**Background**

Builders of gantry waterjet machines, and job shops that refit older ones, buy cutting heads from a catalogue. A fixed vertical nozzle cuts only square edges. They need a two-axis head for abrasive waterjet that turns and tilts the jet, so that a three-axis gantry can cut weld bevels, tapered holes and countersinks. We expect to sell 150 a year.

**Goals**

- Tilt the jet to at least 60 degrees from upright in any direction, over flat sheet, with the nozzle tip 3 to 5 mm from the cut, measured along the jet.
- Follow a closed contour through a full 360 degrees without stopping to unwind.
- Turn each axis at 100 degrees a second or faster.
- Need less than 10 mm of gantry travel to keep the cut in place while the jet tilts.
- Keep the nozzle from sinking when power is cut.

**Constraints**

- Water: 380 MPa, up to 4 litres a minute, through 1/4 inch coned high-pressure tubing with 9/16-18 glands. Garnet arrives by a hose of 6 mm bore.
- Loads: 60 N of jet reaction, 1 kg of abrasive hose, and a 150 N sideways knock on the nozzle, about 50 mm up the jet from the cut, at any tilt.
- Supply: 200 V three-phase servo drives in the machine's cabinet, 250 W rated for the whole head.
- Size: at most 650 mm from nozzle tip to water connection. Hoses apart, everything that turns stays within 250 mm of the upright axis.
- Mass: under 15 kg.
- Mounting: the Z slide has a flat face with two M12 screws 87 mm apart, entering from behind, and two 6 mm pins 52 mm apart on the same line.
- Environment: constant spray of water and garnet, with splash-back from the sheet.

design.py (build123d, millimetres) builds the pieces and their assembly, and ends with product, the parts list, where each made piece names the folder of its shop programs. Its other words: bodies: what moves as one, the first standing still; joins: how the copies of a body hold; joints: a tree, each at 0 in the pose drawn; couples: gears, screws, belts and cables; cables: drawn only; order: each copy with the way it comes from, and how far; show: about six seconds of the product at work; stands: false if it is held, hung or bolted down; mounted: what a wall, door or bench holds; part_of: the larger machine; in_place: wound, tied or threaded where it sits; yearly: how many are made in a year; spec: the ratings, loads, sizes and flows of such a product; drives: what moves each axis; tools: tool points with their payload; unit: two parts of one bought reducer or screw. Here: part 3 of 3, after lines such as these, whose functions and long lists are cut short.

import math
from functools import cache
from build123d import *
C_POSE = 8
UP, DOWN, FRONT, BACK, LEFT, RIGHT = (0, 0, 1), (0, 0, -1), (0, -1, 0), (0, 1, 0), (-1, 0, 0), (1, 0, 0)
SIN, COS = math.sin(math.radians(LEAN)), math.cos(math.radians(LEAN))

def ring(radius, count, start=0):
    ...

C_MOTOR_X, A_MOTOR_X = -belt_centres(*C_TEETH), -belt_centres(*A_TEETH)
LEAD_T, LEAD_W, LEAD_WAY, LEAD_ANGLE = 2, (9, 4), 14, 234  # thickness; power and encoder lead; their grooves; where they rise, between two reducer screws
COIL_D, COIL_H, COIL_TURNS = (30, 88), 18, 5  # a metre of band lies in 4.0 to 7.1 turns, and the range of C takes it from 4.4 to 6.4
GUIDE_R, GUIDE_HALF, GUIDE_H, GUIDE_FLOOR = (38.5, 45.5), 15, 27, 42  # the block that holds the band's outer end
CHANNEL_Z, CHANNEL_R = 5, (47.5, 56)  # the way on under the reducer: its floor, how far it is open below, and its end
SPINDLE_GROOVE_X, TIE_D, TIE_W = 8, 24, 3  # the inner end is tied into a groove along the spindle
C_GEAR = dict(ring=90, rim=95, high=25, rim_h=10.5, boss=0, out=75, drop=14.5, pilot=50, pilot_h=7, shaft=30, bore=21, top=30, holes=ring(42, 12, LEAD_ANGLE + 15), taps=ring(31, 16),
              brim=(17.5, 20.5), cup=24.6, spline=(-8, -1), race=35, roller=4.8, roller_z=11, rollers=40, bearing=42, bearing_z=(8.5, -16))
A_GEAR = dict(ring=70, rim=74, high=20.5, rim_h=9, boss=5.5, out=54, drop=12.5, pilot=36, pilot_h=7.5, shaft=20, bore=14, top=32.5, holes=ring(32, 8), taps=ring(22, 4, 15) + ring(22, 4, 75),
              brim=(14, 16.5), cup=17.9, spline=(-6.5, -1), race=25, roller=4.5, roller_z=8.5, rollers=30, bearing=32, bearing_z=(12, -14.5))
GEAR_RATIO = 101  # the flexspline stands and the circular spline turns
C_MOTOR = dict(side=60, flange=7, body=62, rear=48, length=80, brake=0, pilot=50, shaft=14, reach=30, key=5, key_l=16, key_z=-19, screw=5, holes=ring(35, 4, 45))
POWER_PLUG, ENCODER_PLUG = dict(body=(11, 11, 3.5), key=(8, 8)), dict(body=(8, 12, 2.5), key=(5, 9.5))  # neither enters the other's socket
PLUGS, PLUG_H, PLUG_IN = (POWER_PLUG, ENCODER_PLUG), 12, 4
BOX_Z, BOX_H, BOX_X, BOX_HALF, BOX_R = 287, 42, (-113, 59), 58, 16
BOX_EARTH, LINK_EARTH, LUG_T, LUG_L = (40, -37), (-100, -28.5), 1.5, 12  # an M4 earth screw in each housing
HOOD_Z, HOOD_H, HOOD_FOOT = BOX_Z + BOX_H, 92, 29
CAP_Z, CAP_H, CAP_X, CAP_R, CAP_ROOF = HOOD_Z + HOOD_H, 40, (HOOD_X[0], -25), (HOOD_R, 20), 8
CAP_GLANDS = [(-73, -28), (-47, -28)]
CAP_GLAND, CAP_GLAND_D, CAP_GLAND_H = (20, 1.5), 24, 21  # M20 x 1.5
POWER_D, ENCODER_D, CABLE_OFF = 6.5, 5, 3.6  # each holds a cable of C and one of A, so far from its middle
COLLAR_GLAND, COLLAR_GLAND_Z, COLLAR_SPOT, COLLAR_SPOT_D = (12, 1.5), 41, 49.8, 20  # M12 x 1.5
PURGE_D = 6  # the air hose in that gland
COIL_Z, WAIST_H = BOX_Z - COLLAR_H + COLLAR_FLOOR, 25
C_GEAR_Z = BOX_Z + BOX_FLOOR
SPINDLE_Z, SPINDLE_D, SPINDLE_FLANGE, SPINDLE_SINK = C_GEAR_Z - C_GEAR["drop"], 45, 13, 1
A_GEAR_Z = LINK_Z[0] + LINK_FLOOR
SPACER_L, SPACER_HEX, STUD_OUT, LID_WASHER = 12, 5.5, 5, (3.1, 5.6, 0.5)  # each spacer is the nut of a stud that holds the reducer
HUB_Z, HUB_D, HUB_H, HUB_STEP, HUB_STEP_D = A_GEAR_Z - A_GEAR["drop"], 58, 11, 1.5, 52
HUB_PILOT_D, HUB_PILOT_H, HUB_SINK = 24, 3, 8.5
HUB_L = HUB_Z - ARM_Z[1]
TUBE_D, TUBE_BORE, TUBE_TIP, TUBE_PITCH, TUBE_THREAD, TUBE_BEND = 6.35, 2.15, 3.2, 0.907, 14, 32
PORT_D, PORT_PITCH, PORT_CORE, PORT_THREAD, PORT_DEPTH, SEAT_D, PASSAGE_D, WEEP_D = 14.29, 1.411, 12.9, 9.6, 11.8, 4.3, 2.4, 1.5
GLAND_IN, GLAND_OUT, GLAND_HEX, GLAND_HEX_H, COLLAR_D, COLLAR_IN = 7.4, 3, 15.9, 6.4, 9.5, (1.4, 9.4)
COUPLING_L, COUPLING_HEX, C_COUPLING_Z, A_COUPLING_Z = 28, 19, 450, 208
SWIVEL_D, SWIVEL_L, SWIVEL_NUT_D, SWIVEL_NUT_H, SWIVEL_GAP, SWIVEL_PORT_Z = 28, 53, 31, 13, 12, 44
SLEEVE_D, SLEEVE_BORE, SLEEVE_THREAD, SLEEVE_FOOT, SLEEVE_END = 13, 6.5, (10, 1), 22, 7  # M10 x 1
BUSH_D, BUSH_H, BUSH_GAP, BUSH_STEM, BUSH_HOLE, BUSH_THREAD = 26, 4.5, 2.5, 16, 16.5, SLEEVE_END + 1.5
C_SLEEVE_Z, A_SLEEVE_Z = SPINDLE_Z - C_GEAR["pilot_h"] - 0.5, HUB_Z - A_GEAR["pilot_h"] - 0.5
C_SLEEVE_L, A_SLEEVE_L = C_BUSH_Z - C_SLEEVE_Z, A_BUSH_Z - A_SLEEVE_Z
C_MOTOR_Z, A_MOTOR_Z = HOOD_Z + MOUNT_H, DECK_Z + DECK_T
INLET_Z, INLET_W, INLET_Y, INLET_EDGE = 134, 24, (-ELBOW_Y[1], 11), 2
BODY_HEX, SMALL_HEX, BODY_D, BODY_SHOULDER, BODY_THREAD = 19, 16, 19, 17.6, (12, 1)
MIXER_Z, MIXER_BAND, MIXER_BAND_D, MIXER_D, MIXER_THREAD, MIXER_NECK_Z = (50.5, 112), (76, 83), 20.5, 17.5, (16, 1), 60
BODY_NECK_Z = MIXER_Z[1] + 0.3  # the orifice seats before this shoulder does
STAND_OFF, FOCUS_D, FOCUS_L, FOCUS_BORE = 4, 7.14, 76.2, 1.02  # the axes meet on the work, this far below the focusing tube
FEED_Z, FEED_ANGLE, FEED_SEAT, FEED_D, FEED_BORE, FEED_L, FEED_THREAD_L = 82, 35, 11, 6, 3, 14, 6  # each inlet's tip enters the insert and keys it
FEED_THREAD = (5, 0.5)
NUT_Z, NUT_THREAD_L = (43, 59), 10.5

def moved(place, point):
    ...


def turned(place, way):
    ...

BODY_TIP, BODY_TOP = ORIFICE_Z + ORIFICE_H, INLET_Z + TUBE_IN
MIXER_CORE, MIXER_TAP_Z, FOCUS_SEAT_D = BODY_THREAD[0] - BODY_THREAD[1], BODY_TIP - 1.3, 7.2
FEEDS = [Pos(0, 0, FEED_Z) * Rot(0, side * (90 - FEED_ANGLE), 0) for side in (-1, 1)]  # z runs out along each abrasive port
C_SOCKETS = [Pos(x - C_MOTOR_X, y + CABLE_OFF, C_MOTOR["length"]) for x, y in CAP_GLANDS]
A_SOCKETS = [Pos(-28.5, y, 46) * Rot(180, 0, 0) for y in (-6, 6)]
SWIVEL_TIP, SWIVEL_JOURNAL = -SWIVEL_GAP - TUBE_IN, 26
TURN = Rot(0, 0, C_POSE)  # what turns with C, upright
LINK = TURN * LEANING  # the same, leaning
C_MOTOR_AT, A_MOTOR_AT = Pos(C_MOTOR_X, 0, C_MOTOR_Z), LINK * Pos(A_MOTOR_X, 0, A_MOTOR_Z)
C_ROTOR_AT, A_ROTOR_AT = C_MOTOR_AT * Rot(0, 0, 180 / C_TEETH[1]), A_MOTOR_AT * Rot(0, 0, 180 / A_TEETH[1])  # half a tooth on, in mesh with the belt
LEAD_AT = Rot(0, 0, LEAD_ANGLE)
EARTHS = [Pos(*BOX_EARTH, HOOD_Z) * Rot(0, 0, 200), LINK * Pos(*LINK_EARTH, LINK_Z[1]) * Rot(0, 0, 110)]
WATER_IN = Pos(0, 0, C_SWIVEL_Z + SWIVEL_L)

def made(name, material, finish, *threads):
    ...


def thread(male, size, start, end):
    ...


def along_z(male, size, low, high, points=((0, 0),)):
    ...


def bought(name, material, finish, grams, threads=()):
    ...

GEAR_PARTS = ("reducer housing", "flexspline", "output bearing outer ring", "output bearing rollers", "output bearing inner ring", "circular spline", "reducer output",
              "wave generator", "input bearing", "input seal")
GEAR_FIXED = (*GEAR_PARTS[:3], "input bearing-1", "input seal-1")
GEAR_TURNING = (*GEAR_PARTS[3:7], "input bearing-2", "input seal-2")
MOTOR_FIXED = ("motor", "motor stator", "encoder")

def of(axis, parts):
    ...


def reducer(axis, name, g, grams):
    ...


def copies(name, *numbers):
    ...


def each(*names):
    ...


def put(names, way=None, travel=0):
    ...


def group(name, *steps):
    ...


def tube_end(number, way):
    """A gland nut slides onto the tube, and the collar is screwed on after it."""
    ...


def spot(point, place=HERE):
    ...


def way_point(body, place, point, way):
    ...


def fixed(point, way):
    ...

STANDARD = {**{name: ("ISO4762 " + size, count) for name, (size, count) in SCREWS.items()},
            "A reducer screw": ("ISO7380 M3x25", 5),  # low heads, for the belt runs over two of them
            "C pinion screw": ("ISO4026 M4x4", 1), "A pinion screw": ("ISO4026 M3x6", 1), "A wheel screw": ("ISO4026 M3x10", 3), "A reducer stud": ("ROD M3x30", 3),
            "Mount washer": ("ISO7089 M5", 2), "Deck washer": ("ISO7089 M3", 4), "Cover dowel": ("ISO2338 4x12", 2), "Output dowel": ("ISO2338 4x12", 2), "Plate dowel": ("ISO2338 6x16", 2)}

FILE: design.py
ALUMINIUM, STAINLESS, WETTED, ACETAL, NITRILE = "aluminium 6061-T6", "stainless steel 304", "stainless steel 316", "acetal (POM)", "rubber NBR"
BRIGHT, STEEL = "aluminium", "stainless steel"
GLAND_THREAD, COLLAR_THREAD = (PORT_D, PORT_PITCH), (TUBE_D, TUBE_PITCH)
C_REDUCER = "hollow strain wave reducer size 20, 100:1, with crossed roller bearing, 40 N m"
A_REDUCER = "hollow strain wave reducer size 14, 100:1, with crossed roller bearing, 7.8 N m"
C_SERVO = "AC servo motor 200 V 200 W 0.64 N m 3000 rpm, 60 mm flange, multi-turn absolute encoder that needs no battery"
A_SERVO = "AC servo motor 200 V 50 W 0.16 N m 3000 rpm, 40 mm flange, multi-turn absolute encoder that needs no battery, 24 V brake"
PRESSURE_PARTS = ("C tube", "A tube", "Link tube", "Arm tube", "Elbow", "Inlet block", "Nozzle body", "Mixing body")
PRESSURE_STOCK, PROOF_BAR = "cold-worked, yield 690 MPa or more, never heated", 5200
C_SWIVEL, A_SWIVEL = "straight high-pressure swivel 1/4 inch, 4150 bar", "right-angle high-pressure swivel 1/4 inch, 4150 bar"
STEM_THREAD = along_z(True, COLLAR_THREAD, SWIVEL_TIP, SWIVEL_TIP + TUBE_THREAD)
A_UP, A_DOWN, C_BACK, C_FRONT = turned(LINK, UP), turned(LINK, DOWN), turned(TURN, BACK), turned(TURN, FRONT)
GLAND_MOUTH = CAP_Z + CAP_H + CAP_GLAND_H
A_PLUG_Z, C_PLUG_Z = A_MOTOR_Z + A_SOCKETS[0].position.Z - PLUG_H, C_MOTOR_Z + C_MOTOR["length"] + PLUG_H
A_LEAD_X, LEAD_Z, LEAD_BEND = A_MOTOR_X + A_SOCKETS[0].position.X, A_GEAR_Z + 2.3, 12.2  # the A leads turn up from the floor of the link
LEAD_Y = (-LEAD_W[1] / 2, LEAD_W[0] / 2)  # the middles of the power and the encoder lead in the band
LEAD_R = ((COIL_D[0] + LEAD_T) / 2, (COIL_D[1] - LEAD_T) / 2, CHANNEL_R[1] - 5)  # on the waist, in the guide, beside the reducer
ROUND_Z = C_MOTOR_Z + 10  # above this the A cables are round
RISERS = [moved(LEAD_AT, (LEAD_R[2] - 2, 2 * y, ROUND_Z)) for y in LEAD_Y]
CABLE_LOOKS = ("orange rubber", "black rubber")


def flat_lead(socket, y, riser):
    """From its plug through the link and the spindle's groove, round the coil, and up through the guide and the channel."""
    inner, outer, beside = LEAD_R
    groove_x, middle = SPINDLE_GROOVE_X + LEAD_T / 2, COIL_Z + 1 + sum(LEAD_W) / 2 + y
    first, last, steps = C_POSE - 90, LEAD_ANGLE + 20 - 360 * (COIL_TURNS + 1), 8 * COIL_TURNS
    coil = [way_point("link" if k < steps / 2 else "base", Rot(0, 0, first + (last - first) * k / steps), (inner + (outer - 0.5 - inner) * k / steps, 0, middle + max(0, 8 - 2 * k)), FRONT)
            for k in range(steps + 1)]
    return [way_point("link", LINK, (A_LEAD_X, socket.position.Y, A_PLUG_Z), DOWN),
            *[way_point("link", LINK, (A_LEAD_X - LEAD_BEND + LEAD_BEND * v, y, LEAD_Z + LEAD_BEND - LEAD_BEND * u), (-u, 0, -v)) for u, v in ring(1, 12)[3::-1]],
            *[way_point("link", TURN, (x, y, z), way) for x, z, way in ((27, 195, UP), (27, 215, UP), (18, 229, (-SIN, 0, COS)), (groove_x, COIL_Z + 2, UP))],
            way_point("link", TURN, (20, y, COIL_Z + 14.5), (1, -0.9, 0.5)), way_point("link", TURN, (22, -13, middle + 10), (-0.5, -1, -0.1)),
            *coil,
            *[way_point("base", LEAD_AT, (r, y, z), way) for r, z, way in ((outer, BOX_Z - GUIDE_H, UP), (outer, BOX_Z + 1, UP), (beside, C_GEAR_Z + 5, UP), (beside, HOOD_Z, UP))],
            fixed(riser, UP)]


product = {
    "name": "AC five-axis waterjet cutting head",
    "yearly": 150,
    "part_of": "gantry waterjet cutting machine",
    "stands": False,
    "mounted": ["Mounting plate-1"],
    # Every screw goes in with a medium thread locker, which also seals the through holes, and sleeves and bushes with one for plastics; the high-pressure threads are greased.
    # The A flange is bedded in flange sealant, and so is the spindle's end. None of it is drawn
    "pieces": {
        **{name: entry for plain in ("Gearbox body", "C motor cover", "Cable cap", "Mounting plate", "Swivel bracket", "Clamp bar", "C motor mount", "C flange", "C wheel", "C pinion",
                                     "Link", "A lid", "A motor plate", "A motor cover", "A flange", "A wheel", "A pinion") for name, entry in made(plain, ALUMINIUM, BRIGHT).items()},
        **made("Nozzle arm", ALUMINIUM, "nickel"),
        **made("C spindle", STAINLESS, STEEL, *along_z(False, SLEEVE_THREAD, C_SLEEVE_Z - SPINDLE_Z, C_SLEEVE_Z - SPINDLE_Z - SLEEVE_FOOT - 1.5)),
        **made("A hub", STAINLESS, STEEL, *along_z(False, SLEEVE_THREAD, A_SLEEVE_Z - HUB_Z, -HUB_L - HUB_PILOT_H)),
        **made("C sleeve", ACETAL, "white plastic", *along_z(True, SLEEVE_THREAD, -SLEEVE_FOOT, 0), *along_z(True, SLEEVE_THREAD, C_SLEEVE_L, C_SLEEVE_L + SLEEVE_END)),
        **made("A sleeve", ACETAL, "white plastic", *along_z(True, SLEEVE_THREAD, -SLEEVE_FOOT, 0), *along_z(True, SLEEVE_THREAD, A_SLEEVE_L, A_SLEEVE_L + SLEEVE_END)),
        **made("C bush", ACETAL, "white plastic", *along_z(False, SLEEVE_THREAD, 0, BUSH_THREAD)),
        **made("A bush", ACETAL, "white plastic", *along_z(False, SLEEVE_THREAD, 0, BUSH_THREAD)),
        **made("Lead guide", ACETAL, "white plastic"), **made("Wear ring", "stainless spring steel 301", STEEL), **made("Splash guard", STAINLESS, STEEL),
        # The pressure parts are made from cold-worked 316, and each is proof-tested; the threads of all tube ends, swivel shafts and collars are left-handed
        **made("C tube", WETTED, STEEL), **made("A tube", WETTED, STEEL), **made("Link tube", WETTED, STEEL), **made("Arm tube", WETTED, STEEL), **made("Elbow", WETTED, STEEL),
        **made("Inlet block", WETTED, STEEL, *along_z(False, GLAND_THREAD, 0, PORT_THREAD)),
        **made("Nozzle body", WETTED, STEEL, *along_z(True, GLAND_THREAD, INLET_Z, INLET_Z + GLAND_IN), *along_z(True, BODY_THREAD, BODY_TIP, BODY_NECK_Z)),

        **made("Mixing body", WETTED, STEEL, *along_z(False, BODY_THREAD, MIXER_Z[1], MIXER_TAP_Z), *along_z(True, MIXER_THREAD, MIXER_Z[0], MIXER_NECK_Z),
               *[thread(False, FEED_THREAD, moved(feed, (0, 0, FEED_SEAT)), moved(feed, (0, 0, 3))) for feed in FEEDS]),
        **made("Abrasive inlet", STAINLESS, STEEL, *along_z(True, FEED_THREAD, 0, -FEED_THREAD_L)),
        **made("Nozzle nut", STAINLESS, STEEL, *along_z(False, MIXER_THREAD, NUT_Z[1], NUT_Z[1] - NUT_THREAD_L)),
        **made("Collet", STAINLESS, STEEL),
        **reducer("C", C_REDUCER, C_GEAR, (230, 70, 330, 30, 190, 105, 150, 220, 25, 3)),
        **reducer("A", A_REDUCER, A_GEAR, (130, 35, 190, 18, 70, 45, 70, 112, 18, 2)),
        "C motor": bought(C_SERVO, "aluminium", "black paint", 230), "C motor stator": bought(C_SERVO, "copper", "copper", 350),
        "C motor rotor": bought(C_SERVO, "steel", "steel", 210), "C encoder": bought(C_SERVO, "PBT-GF30", "black plastic", 60),
        "A motor": bought(A_SERVO, "aluminium", "black paint", 170), "A motor stator": bought(A_SERVO, "copper", "copper", 100), "A brake": bought(A_SERVO, "steel", "zinc steel", 130),
        "A motor rotor": bought(A_SERVO, "steel", "steel", 85), "A encoder": bought(A_SERVO, "PBT-GF30", "black plastic", 45),
        "C key": bought("parallel key DIN 6885 A 5x5x16", "steel", "steel", 3), "A key": bought("parallel key DIN 6885 A 3x3x14", "steel", "steel", 1),
        "C belt": bought("toothed belt HTD 275-5M-9", "rubber CR", "black rubber", 10), "A belt": bought("toothed belt HTD 265-5M-9", "rubber CR", "black rubber", 10),
        "Lead tie": bought("cable tie 2.5 x 100", "PA6", "black plastic", 0.3),
        "Lid spacer": bought("hexagon spacer M3 x 12, tapped through", STAINLESS, STEEL, 2, along_z(False, 3, 0, SPACER_L)),
        "Lid washer": bought("nylon sealing washer 3.1 x 5.6 x 0.5", "PA6", "white plastic", 0.01),
        **dict.fromkeys(("C cover washer", "Bracket washer"), bought("spring washer DIN 127 M4", STAINLESS, STEEL, 0.2)),
        "Earth lug": bought("serrated ring terminal M4", "copper", "tin", 1),
        "Motor plug": bought("keyed servo power plug, 250 V 5 A", "PA6-GF30", "orange plastic", 4),
        "Encoder plug": bought("keyed and screened encoder plug, 30 V 1 A", "PA6-GF30", "grey plastic", 3),
        "Power gland": bought("cable gland M20 x 1.5, IP68, insert for 2 x 6.5", "PA6", "black plastic", 11, along_z(True, CAP_GLAND, 0, -CAP_ROOF)),
        "Signal gland": bought("cable gland M20 x 1.5, IP68, insert for 2 x 5", "PA6", "black plastic", 11, along_z(True, CAP_GLAND, 0, -CAP_ROOF)),
        "Collar gland": bought("low cable gland M12 x 1.5", "PA6", "black plastic", 4, along_z(True, COLLAR_GLAND, 0, -5)),
        "Hub O-ring": {"bought": "ORING 52x2", "material": NITRILE, "finish": "black rubber"},
        "Gearbox seal": bought("O-ring 145 x 1.5 NBR", NITRILE, "black rubber", 1), "Cap seal": bought("O-ring 84 x 1.5 NBR", NITRILE, "black rubber", 1),
        "Cover seal": bought("O-ring 86 x 1.5 NBR", NITRILE, "black rubber", 1), "Flange O-ring": {"bought": "ORING 100x1.5", "material": NITRILE, "finish": "black rubber"},
        "Seam seal": bought("axial lip seal 77 x 85 x 6 NBR, turned to size by its supplier", NITRILE, "black rubber", 5), "Lip seal": bought("shaft seal G 50 x 58 x 4 NBR", NITRILE, "black rubber", 5),
        "V-ring": bought("V-ring seal VA 16 NBR", NITRILE, "black rubber", 1), "Lid seal": bought("O-ring 72 x 1.5 NBR", NITRILE, "black rubber", 1),
        "C swivel": bought(C_SWIVEL, WETTED, STEEL, 220, along_z(False, GLAND_THREAD, SWIVEL_L, SWIVEL_L - PORT_THREAD)),
        "C swivel shaft": bought(C_SWIVEL, WETTED, STEEL, 20, STEM_THREAD),
        "A swivel": bought(A_SWIVEL, WETTED, STEEL, 240, [thread(False, GLAND_THREAD, (0, SWIVEL_D / 2, SWIVEL_PORT_Z), (0, SWIVEL_D / 2 - PORT_THREAD, SWIVEL_PORT_Z))]),
        "A swivel shaft": bought(A_SWIVEL, WETTED, STEEL, 20, STEM_THREAD),
        "Coupling": bought("high-pressure coupling 1/4 inch, 4150 bar", WETTED, STEEL, 42, along_z(False, GLAND_THREAD, 0, PORT_THREAD) + along_z(False, GLAND_THREAD, COUPLING_L, COUPLING_L - PORT_THREAD)),
        "Gland nut": bought("high-pressure gland nut 1/4 inch, 9/16-18, 4150 bar", WETTED, STEEL, 18, along_z(True, GLAND_THREAD, GLAND_OUT, -GLAND_IN)),
        "Tube collar": bought("high-pressure collar 1/4-28 LH, 4150 bar", WETTED, STEEL, 3, along_z(False, COLLAR_THREAD, -COLLAR_IN[0], -COLLAR_IN[1])),
        "Orifice": bought("ruby orifice 0.33 mm in a stemmed mount, 4150 bar", WETTED, STEEL, 2),
        "Mixing insert": bought("carbide mixing chamber insert 9 x 13", "tungsten carbide", "dark grey steel", 6),
        "Focusing tube": bought("carbide focusing tube 7.14 x 1.02 x 76.2", "tungsten carbide", "dark grey steel", 42),
        "Port cap": bought("push-on cap 6 mm", "TPU", "#1428a0 plastic", 1),
        **{name: {"bought": size, "material": STAINLESS, "finish": STEEL} for name, (size, _) in STANDARD.items()},
    },
    "bodies": {
        "base": ["Gearbox body-1"],
        "C rotor": each("C motor rotor", "C key", "C pinion", "C pinion screw"),
        "C input": each("C wave generator", "C wheel", "C wheel screw"),
        "link": each("Link", *of("C", GEAR_TURNING), "C spindle", "Spindle screw", "Lead tie", "Wear ring", "C sleeve", "C bush", "V-ring-1", "Link screw",
                     "Output dowel-1", "C swivel shaft", "Coupling-1", "C tube", "Elbow-1", "Elbow screw-1", "Link tube", "A swivel", "A lid", "Lid screw", "Lid plug screw",
                     "A reducer stud", "Lid spacer", "Lid washer", "A motor plate", "Deck washer", "Deck screw", *of("A", MOTOR_FIXED), "A brake", "A motor screw", "Motor plug-2", "Encoder plug-2", "A belt",
                     "Lid seal", "Earth lug-2", "Earth screw-2", "A motor cover", "Cover seal", "A cover screw", "A flange", "Lip seal", "A flange screw", *of("A", GEAR_FIXED), "A reducer screw")
                + copies("Gland nut", 1, 2, 3, 4, 5) + copies("Tube collar", 1, 2, 3, 4, 5),
        "A rotor": each("A motor rotor", "A key", "A pinion", "A pinion screw"),
        "A input": each("A wave generator", "A wheel", "A wheel screw"),
        "arm": each("Nozzle arm", *of("A", GEAR_TURNING), "A hub", "Hub screw", "Arm screw", "Output dowel-2", "Hub O-ring", "A sleeve", "A bush", "V-ring-2", "A swivel shaft", "Coupling-2",
                    "A tube", "Elbow-2", "Elbow screw-2", "Arm tube", "Splash guard", "Guard screw", "Clamp screw", "Inlet block", "Nozzle body", "Mixing body", "Orifice",
                    "Mixing insert", "Abrasive inlet", "Port cap", "Collet", "Nozzle nut", "Focusing tube")
               + copies("Gland nut", 6, 7, 8, 9, 10) + copies("Tube collar", 6, 7, 8, 9, 10),
    },
    "joins": [
        *[[pin, "Gearbox body-1", "press"] for pin in each("Cover dowel", "Plate dowel")],
        ["Output dowel-1", "C spindle-1", "press"], ["Output dowel-2", "A hub-1", "press"],
        ["Seam seal-1", "C flange-1", "press"], ["Lip seal-1", "A flange-1", "press"], ["V-ring-1", "C bush-1", "press"], ["V-ring-2", "A bush-1", "press"],
        ["Wear ring-1", "Link-1", "glue"], ["Lead tie-1", "C spindle-1", "tie"],
        *[[f"{kind} plug-{n}", f"{axis} motor-1", "press"] for kind in ("Motor", "Encoder") for n, axis in enumerate("CA", 1)],  # each plug latches in its socket
        ["C swivel-1", "Clamp bar-1", "clamp"], ["Nozzle body-1", "Nozzle arm-1", "clamp"],
        ["Focusing tube-1", "Collet-1", "clamp"],  # the nut's cone draws the collet shut, not a screw across its slit
        ["Port cap-1", "Abrasive inlet-2", "press"],
    ],
    "joints": [
        {"name": "C", "type": "hinge", "on": "base", "moves": "link", "at": spot((0, 0, C_GEAR_Z)), "axis": UP, "range": [-360 - C_POSE, 360 - C_POSE]},
        {"name": "A", "type": "hinge", "on": "link", "moves": "arm", "at": spot((0, 0, A_GEAR_Z), LINK), "axis": A_UP, "range": [-120, 120]},
        {"name": "C input", "type": "hinge", "on": "base", "moves": "C input", "at": spot((0, 0, C_GEAR_Z + C_GEAR["high"])), "axis": UP},
        {"name": "C rotor", "type": "hinge", "on": "base", "moves": "C rotor", "at": spot((0, 0, 0), C_MOTOR_AT), "axis": UP},
        {"name": "A input", "type": "hinge", "on": "link", "moves": "A input", "at": spot((0, 0, A_GEAR_Z + A_GEAR["high"]), LINK), "axis": A_UP},
        {"name": "A rotor", "type": "hinge", "on": "link", "moves": "A rotor", "at": spot((0, 0, 0), A_MOTOR_AT), "axis": A_UP},
    ],
    "couples": [couple for axis in "CA" for couple in (
        {"follows": f"{axis} input", "drive": axis, "ratio": GEAR_RATIO, "between": [f"{axis} wave generator-1", f"{axis} circular spline-1"], "unit": True},
        {"follows": f"{axis} rotor", "drive": f"{axis} input", "between": [f"{axis} pinion-1", f"{axis} wheel-1"], "belt": f"{axis} belt-1"})],
    # 3000 rpm through 1.5 x 101 gives 118 degrees a second; the motors could give more than the reducers bear, so each drive's torque limit is set to the peak below
    "drives": [
        {"joint": "C", "by": ["C motor stator-1", "C motor rotor-1"], "rated": 40, "peak": 82, "speed": 118, "brake": False},
        {"joint": "A", "by": ["A motor stator-1", "A motor rotor-1"], "rated": 7.8, "peak": 28, "speed": 118, "brake": True},
    ],
    "tools": [{"on": "Focusing tube-1", "at": spot((0, 0, 0)), "payload_kg": 1}],
    # Electrics. Both servo drives, each behind a 4 A breaker and a type B residual current breaker, and the 24 V supply with its 1 A fuse stand in the machine's cabinet;
    # its stop button takes the torque off both drives, drops the brake and shuts the water valve, which sits before the C swivel.
    #   200 V three-phase, 1.6 A (4.8 A peak), C drive -> power gland -> motor plug 1 -> C motor (U V W PE, 4 x 0.75 mm2, screened); PE also to earth lug 1
    #   5 V 0.2 A and serial data, C drive -> signal gland -> encoder plug 1 -> C encoder (two screened pairs)
    #   200 V three-phase, 0.6 A (2 A peak), A drive, and 24 V 0.3 A, its brake output -> power gland -> coil -> motor plug 2 -> A motor and brake
    #   (U V W PE, 4 x 0.75 mm2, and 2 x 0.25 mm2); PE also to earth lug 2, unbroken from the cabinet
    #   5 V 0.2 A and serial data, A drive -> signal gland -> coil -> encoder plug 2 -> A encoder (two screened pairs, the screens unbroken too)
    # The encoders count turns without power, so neither axis is homed: the zeros are set when the tool point is calibrated, and the ranges hold from switching on.
    # Each lug is crimped to its power cable. The cables are threaded out through the glands by their bare ends, and are drawn only that far
    # The collar's gland takes a hose with dry air at 0.05 bar, which fills all housings and leaves under the lips of the seals, so that spray stays out.
    "cables": [
        *[{"d": d, "finish": finish, "through": [fixed((x, y + CABLE_OFF, z), UP) for z in (C_PLUG_Z, GLAND_MOUTH)]}
          for (x, y), d, finish in zip(CAP_GLANDS, (POWER_D, ENCODER_D), CABLE_LOOKS)],
        *[{"d": LEAD_T, "finish": finish, "through": flat_lead(socket, y, riser)} for socket, y, riser, finish in zip(A_SOCKETS, LEAD_Y, RISERS, CABLE_LOOKS)],
        *[{"d": d, "finish": finish, "through": [fixed(riser, UP), *[fixed((x, y - out, z), UP) for out, z in (
            (6, CAP_Z), (6, C_PLUG_Z - 3), (CABLE_OFF, CAP_Z + CAP_H - CAP_ROOF), (CABLE_OFF, GLAND_MOUTH))]]}
          for (x, y), d, riser, finish in zip(CAP_GLANDS, (POWER_D, ENCODER_D), RISERS, CABLE_LOOKS)],
        {"d": PURGE_D, "finish": "black rubber", "through": [fixed((COLLAR_SPOT + x, 0, BOX_Z - COLLAR_GLAND_Z), RIGHT) for x in (-5, 12)]},
        {"d": 2, "finish": "green rubber", "through": [
            way_point("base", EARTHS[0], (LUG_L, 0, 1.8), RIGHT), fixed((0, -38, 345), LEFT), fixed((-35, -32.5, 365), (-COS, 0, SIN)), fixed((-57, -32.5, 405), UP),
            fixed((-57, -29, C_PLUG_Z - 14), UP), way_point("base", C_MOTOR_AT * C_SOCKETS[0], (POWER_PLUG["body"][0] / 2, 0, PLUG_H - 3), LEFT)]},
        {"d": 2, "finish": "green rubber", "through": [
            way_point("link", EARTHS[1], (LUG_L, 0, 1.8), RIGHT), way_point("link", LINK, (-108.5, -6, 206), UP),
            way_point("link", LINK, (A_LEAD_X - POWER_PLUG["body"][0] / 2, -6, A_PLUG_Z + 3), (SIN, 0, COS))]},
    ],
    # The A leads are laid in the gearbox's channel first, and are coiled before the C flange goes on. Each belt is tensioned by drawing its motor back in the slots.
    # Spindle and hub take their dowels first, standing on the press's anvil by their reducer faces, so that no pressing force passes a reducer's bearing.
    "order": [
        put("Gearbox body"), put("Cover dowel", UP, 15), put("Plate dowel", BACK, 15),
        put(of("C", GEAR_PARTS), UP, 60), put("C reducer screw", UP, 45),
        group("C spindle", put("C spindle"), put("Output dowel-1", DOWN, 15)), put("@C spindle", DOWN, 20), put("Spindle screw", DOWN, 85),
        {"put": ["Lead tie-1"], "in_place": "tied"}, put("Lead guide", DOWN, 70), put("Guide screw", DOWN, 45),
        group("C flange", put("C flange"), put("Flange O-ring", UP, 10), put("Seam seal", DOWN, 10)),
        put("@C flange", DOWN, 75), put("C flange screw", DOWN, 70), put("Collar gland", RIGHT, 15),
        put("C wheel", UP, 20), put("C wheel screw", UP, 20), put("C belt", UP, 15),
        group("C motor", put("C motor mount"), put(of("C", (*MOTOR_FIXED, "motor rotor")), UP, 40), put("C motor screw", UP, 85), put("C key", turned(C_ROTOR_AT, RIGHT), 8),
              put("C pinion", DOWN, 30), put("C pinion screw", turned(C_ROTOR_AT, BACK), 50)),
        put("@C motor", UP, 30), put("Mount washer", UP, 85), put("Mount screw", UP, 110),
        put("Earth lug-1", UP, 10), put("Earth screw-1", UP, 15), put(["Motor plug-1", "Encoder plug-1"], UP, 10),
        put("C sleeve", UP, 170), put("Gearbox seal", UP, 115),
        put("C motor cover", UP, 115), put("C cover washer", UP, 70), put("C cover screw", UP, 110),
        group("cap", put("Cable cap"), put(["Power gland", "Signal gland"], UP, 15), put("Cap seal", DOWN, 10)), put("@cap", UP, 25), put("Cap screw", UP, 50),
        group("C bush", put("C bush"), put("V-ring-1", DOWN, 15)), put("@C bush", UP, 20),
        group("link",
              put("Link"), put("Wear ring", UP, 10),
              group("A reducer", put(of("A", GEAR_PARTS)), put("A wheel", A_UP, 15),
                    *[put(f"A wheel screw-{k + 1}", turned(LINK, (x, y, 0)), 30) for k, (x, y) in enumerate(ring(1, 3))]),
              put("@A reducer", A_UP, 65), put("A reducer screw", A_UP, 50), put("A reducer stud", A_UP, 50), put("Lid spacer", A_UP, 25),
              {"put": ["A belt-1"], "in_place": "threaded"},  # through the tunnel, and down over the wheel
              group("A flange", put("A flange"), put("Lip seal", A_DOWN, 10)), put("@A flange", A_DOWN, 20), put("A flange screw", A_DOWN, 30),
              group("A hub", put("A hub"), put("Output dowel-2", A_DOWN, 15)), put("@A hub", A_DOWN, 20), put("Hub screw", A_DOWN, 50), put("Hub O-ring", A_DOWN, 15),
              group("A motor", put("A motor plate"), put(of("A", (*MOTOR_FIXED, "brake", "motor rotor")), A_UP, 30), put("A motor screw", A_UP, 95), put("A key", turned(A_ROTOR_AT, RIGHT), 8),
                    put("A pinion", A_DOWN, 25), put("A pinion screw", turned(A_ROTOR_AT, BACK), 40)),
              put("@A motor", A_UP, 30), put("Deck washer", A_UP, 95), put("Deck screw", A_UP, 105),
              put("A sleeve", A_UP, 90),
              group("A lid", put("A lid"), put("Lid plug screw", A_UP, 10), put("Lid seal", A_UP, 10)),
              put("@A lid", A_UP, 25), put("Lid washer", A_UP, 10), put("Lid screw", A_UP, 20),
              group("A bush", put("A bush"), put("V-ring-2", A_DOWN, 15)), put("@A bush", A_UP, 15)),
        put("@link", DOWN, 20), put("Link screw", DOWN, 60),  # the plugs and the lug are fed through the drum in turn as the link goes up
        {"put": ["Motor plug-2", "Encoder plug-2"], "path": [turned(LINK, (0, 0, -6)), turned(LINK, (-25, 0, 0))]}, put("Earth lug-2", A_UP, 10), put("Earth screw-2", A_UP, 15),
        group("A cover", put("A motor cover"), put("Cover seal", A_DOWN, 10)), put("@A cover", A_UP, 95), put("A cover screw", A_UP, 105),
        group("C tube", put("C tube"), *tube_end(3, DOWN), put("Elbow-1", DOWN, 20)), put("@C tube", DOWN, 290), put("Elbow screw-1", DOWN, 40),
        *tube_end(2, UP), put("Coupling-1", UP, 20),
        group("C swivel", put(["C swivel", "C swivel shaft"]), *tube_end(1, DOWN), put("Gland nut-11", UP, 15)), put("@C swivel", UP, 20),
        put("Swivel bracket", BACK, 60), put("Bracket washer", UP, 100), put("Bracket screw", UP, 115), put("Clamp bar", FRONT, 20), put("Bar screw", FRONT, 25),
        group("arm", put("Nozzle arm"), put("Nozzle body", DOWN, 45), put("Inlet block", UP, 20), put("Clamp screw", turned(TURN, LEFT), 30)),
        put("@arm", A_DOWN, 20), put("Arm screw", A_DOWN, 40),
        group("A tube", put("A tube"), *tube_end(8, A_DOWN), put("Elbow-2", A_DOWN, 20)), put("@A tube", A_DOWN, 140), put("Elbow screw-2", A_DOWN, 40),
        *tube_end(7, A_UP), put("Coupling-2", A_UP, 85),
        group("A swivel", put(["A swivel", "A swivel shaft"]), *tube_end(6, A_DOWN)), put("@A swivel", A_UP, 70),
        group("link tube", put("Link tube"), *tube_end(4, C_FRONT), *tube_end(5, C_FRONT)),
        {"put": ["@link tube"], "path": [turned(TURN, (0, 13.2, 0)), [0, 0, -16], turned(TURN, (0, 60, 0))]},
        group("arm tube", put("Arm tube"), *tube_end(9, C_BACK), *tube_end(10, C_BACK)), put("@arm tube", C_FRONT, 40),
        put("Splash guard", A_DOWN, 30), put("Guard screw", A_DOWN, 20),
        group("mixer", put("Mixing body"), put("Mixing insert", UP, 35), put("Orifice", UP, 25),
              *[put(f"Abrasive inlet-{k + 1}", turned(TURN * feed, UP), 10) for k, feed in enumerate(FEEDS)], put("Port cap", turned(TURN * FEEDS[1], UP), 15)),
        put("@mixer", DOWN, 20), put("Focusing tube", DOWN, 40), put("Collet", DOWN, 50), put("Nozzle nut", DOWN, 60),
        put("Mounting plate", BACK, 20), put("Plate screw", BACK, 35),
    ],
    "show": [{"move": {"A": 66, "C": -25}, "seconds": 1}, {"move": {"C": 335}, "seconds": 3.5, "steady": True}, {"move": {"A": -100, "C": 180}, "seconds": 1.6},
             {"move": {"A": 0, "C": 0}, "seconds": 1.8}],
    "spec": {
        "grams": 13000,
        "volts": 200, "watts": 250,
        "loads": [{"on": "Nozzle body-1", "newtons": 60, "way": UP, "at": spot((0, 0, BODY_TIP))},  # the jet's reaction
                  {"on": "Nozzle nut-1", "newtons": 150, "way": FRONT, "at": spot((0, 0, sum(NUT_Z) / 2))},  # a knock against the work
                  {"joint": "C", "newton_metres": 82}, {"joint": "A", "newton_metres": 28}],
        "flows": [{"of": "water", "bar": 3800, "in": spot((0, 0, -PORT_DEPTH - 4), WATER_IN), "out": spot((0, 0, BODY_TIP + 2)), "bore": 2},
                  {"of": "air", "bar": 0, "in": spot((0, 0, FEED_SEAT + FEED_L - 1), TURN * FEEDS[0]), "out": spot((0, 0, STAND_OFF + 1)), "bore": 0.9}],  # the air that carries the garnet
    },
}
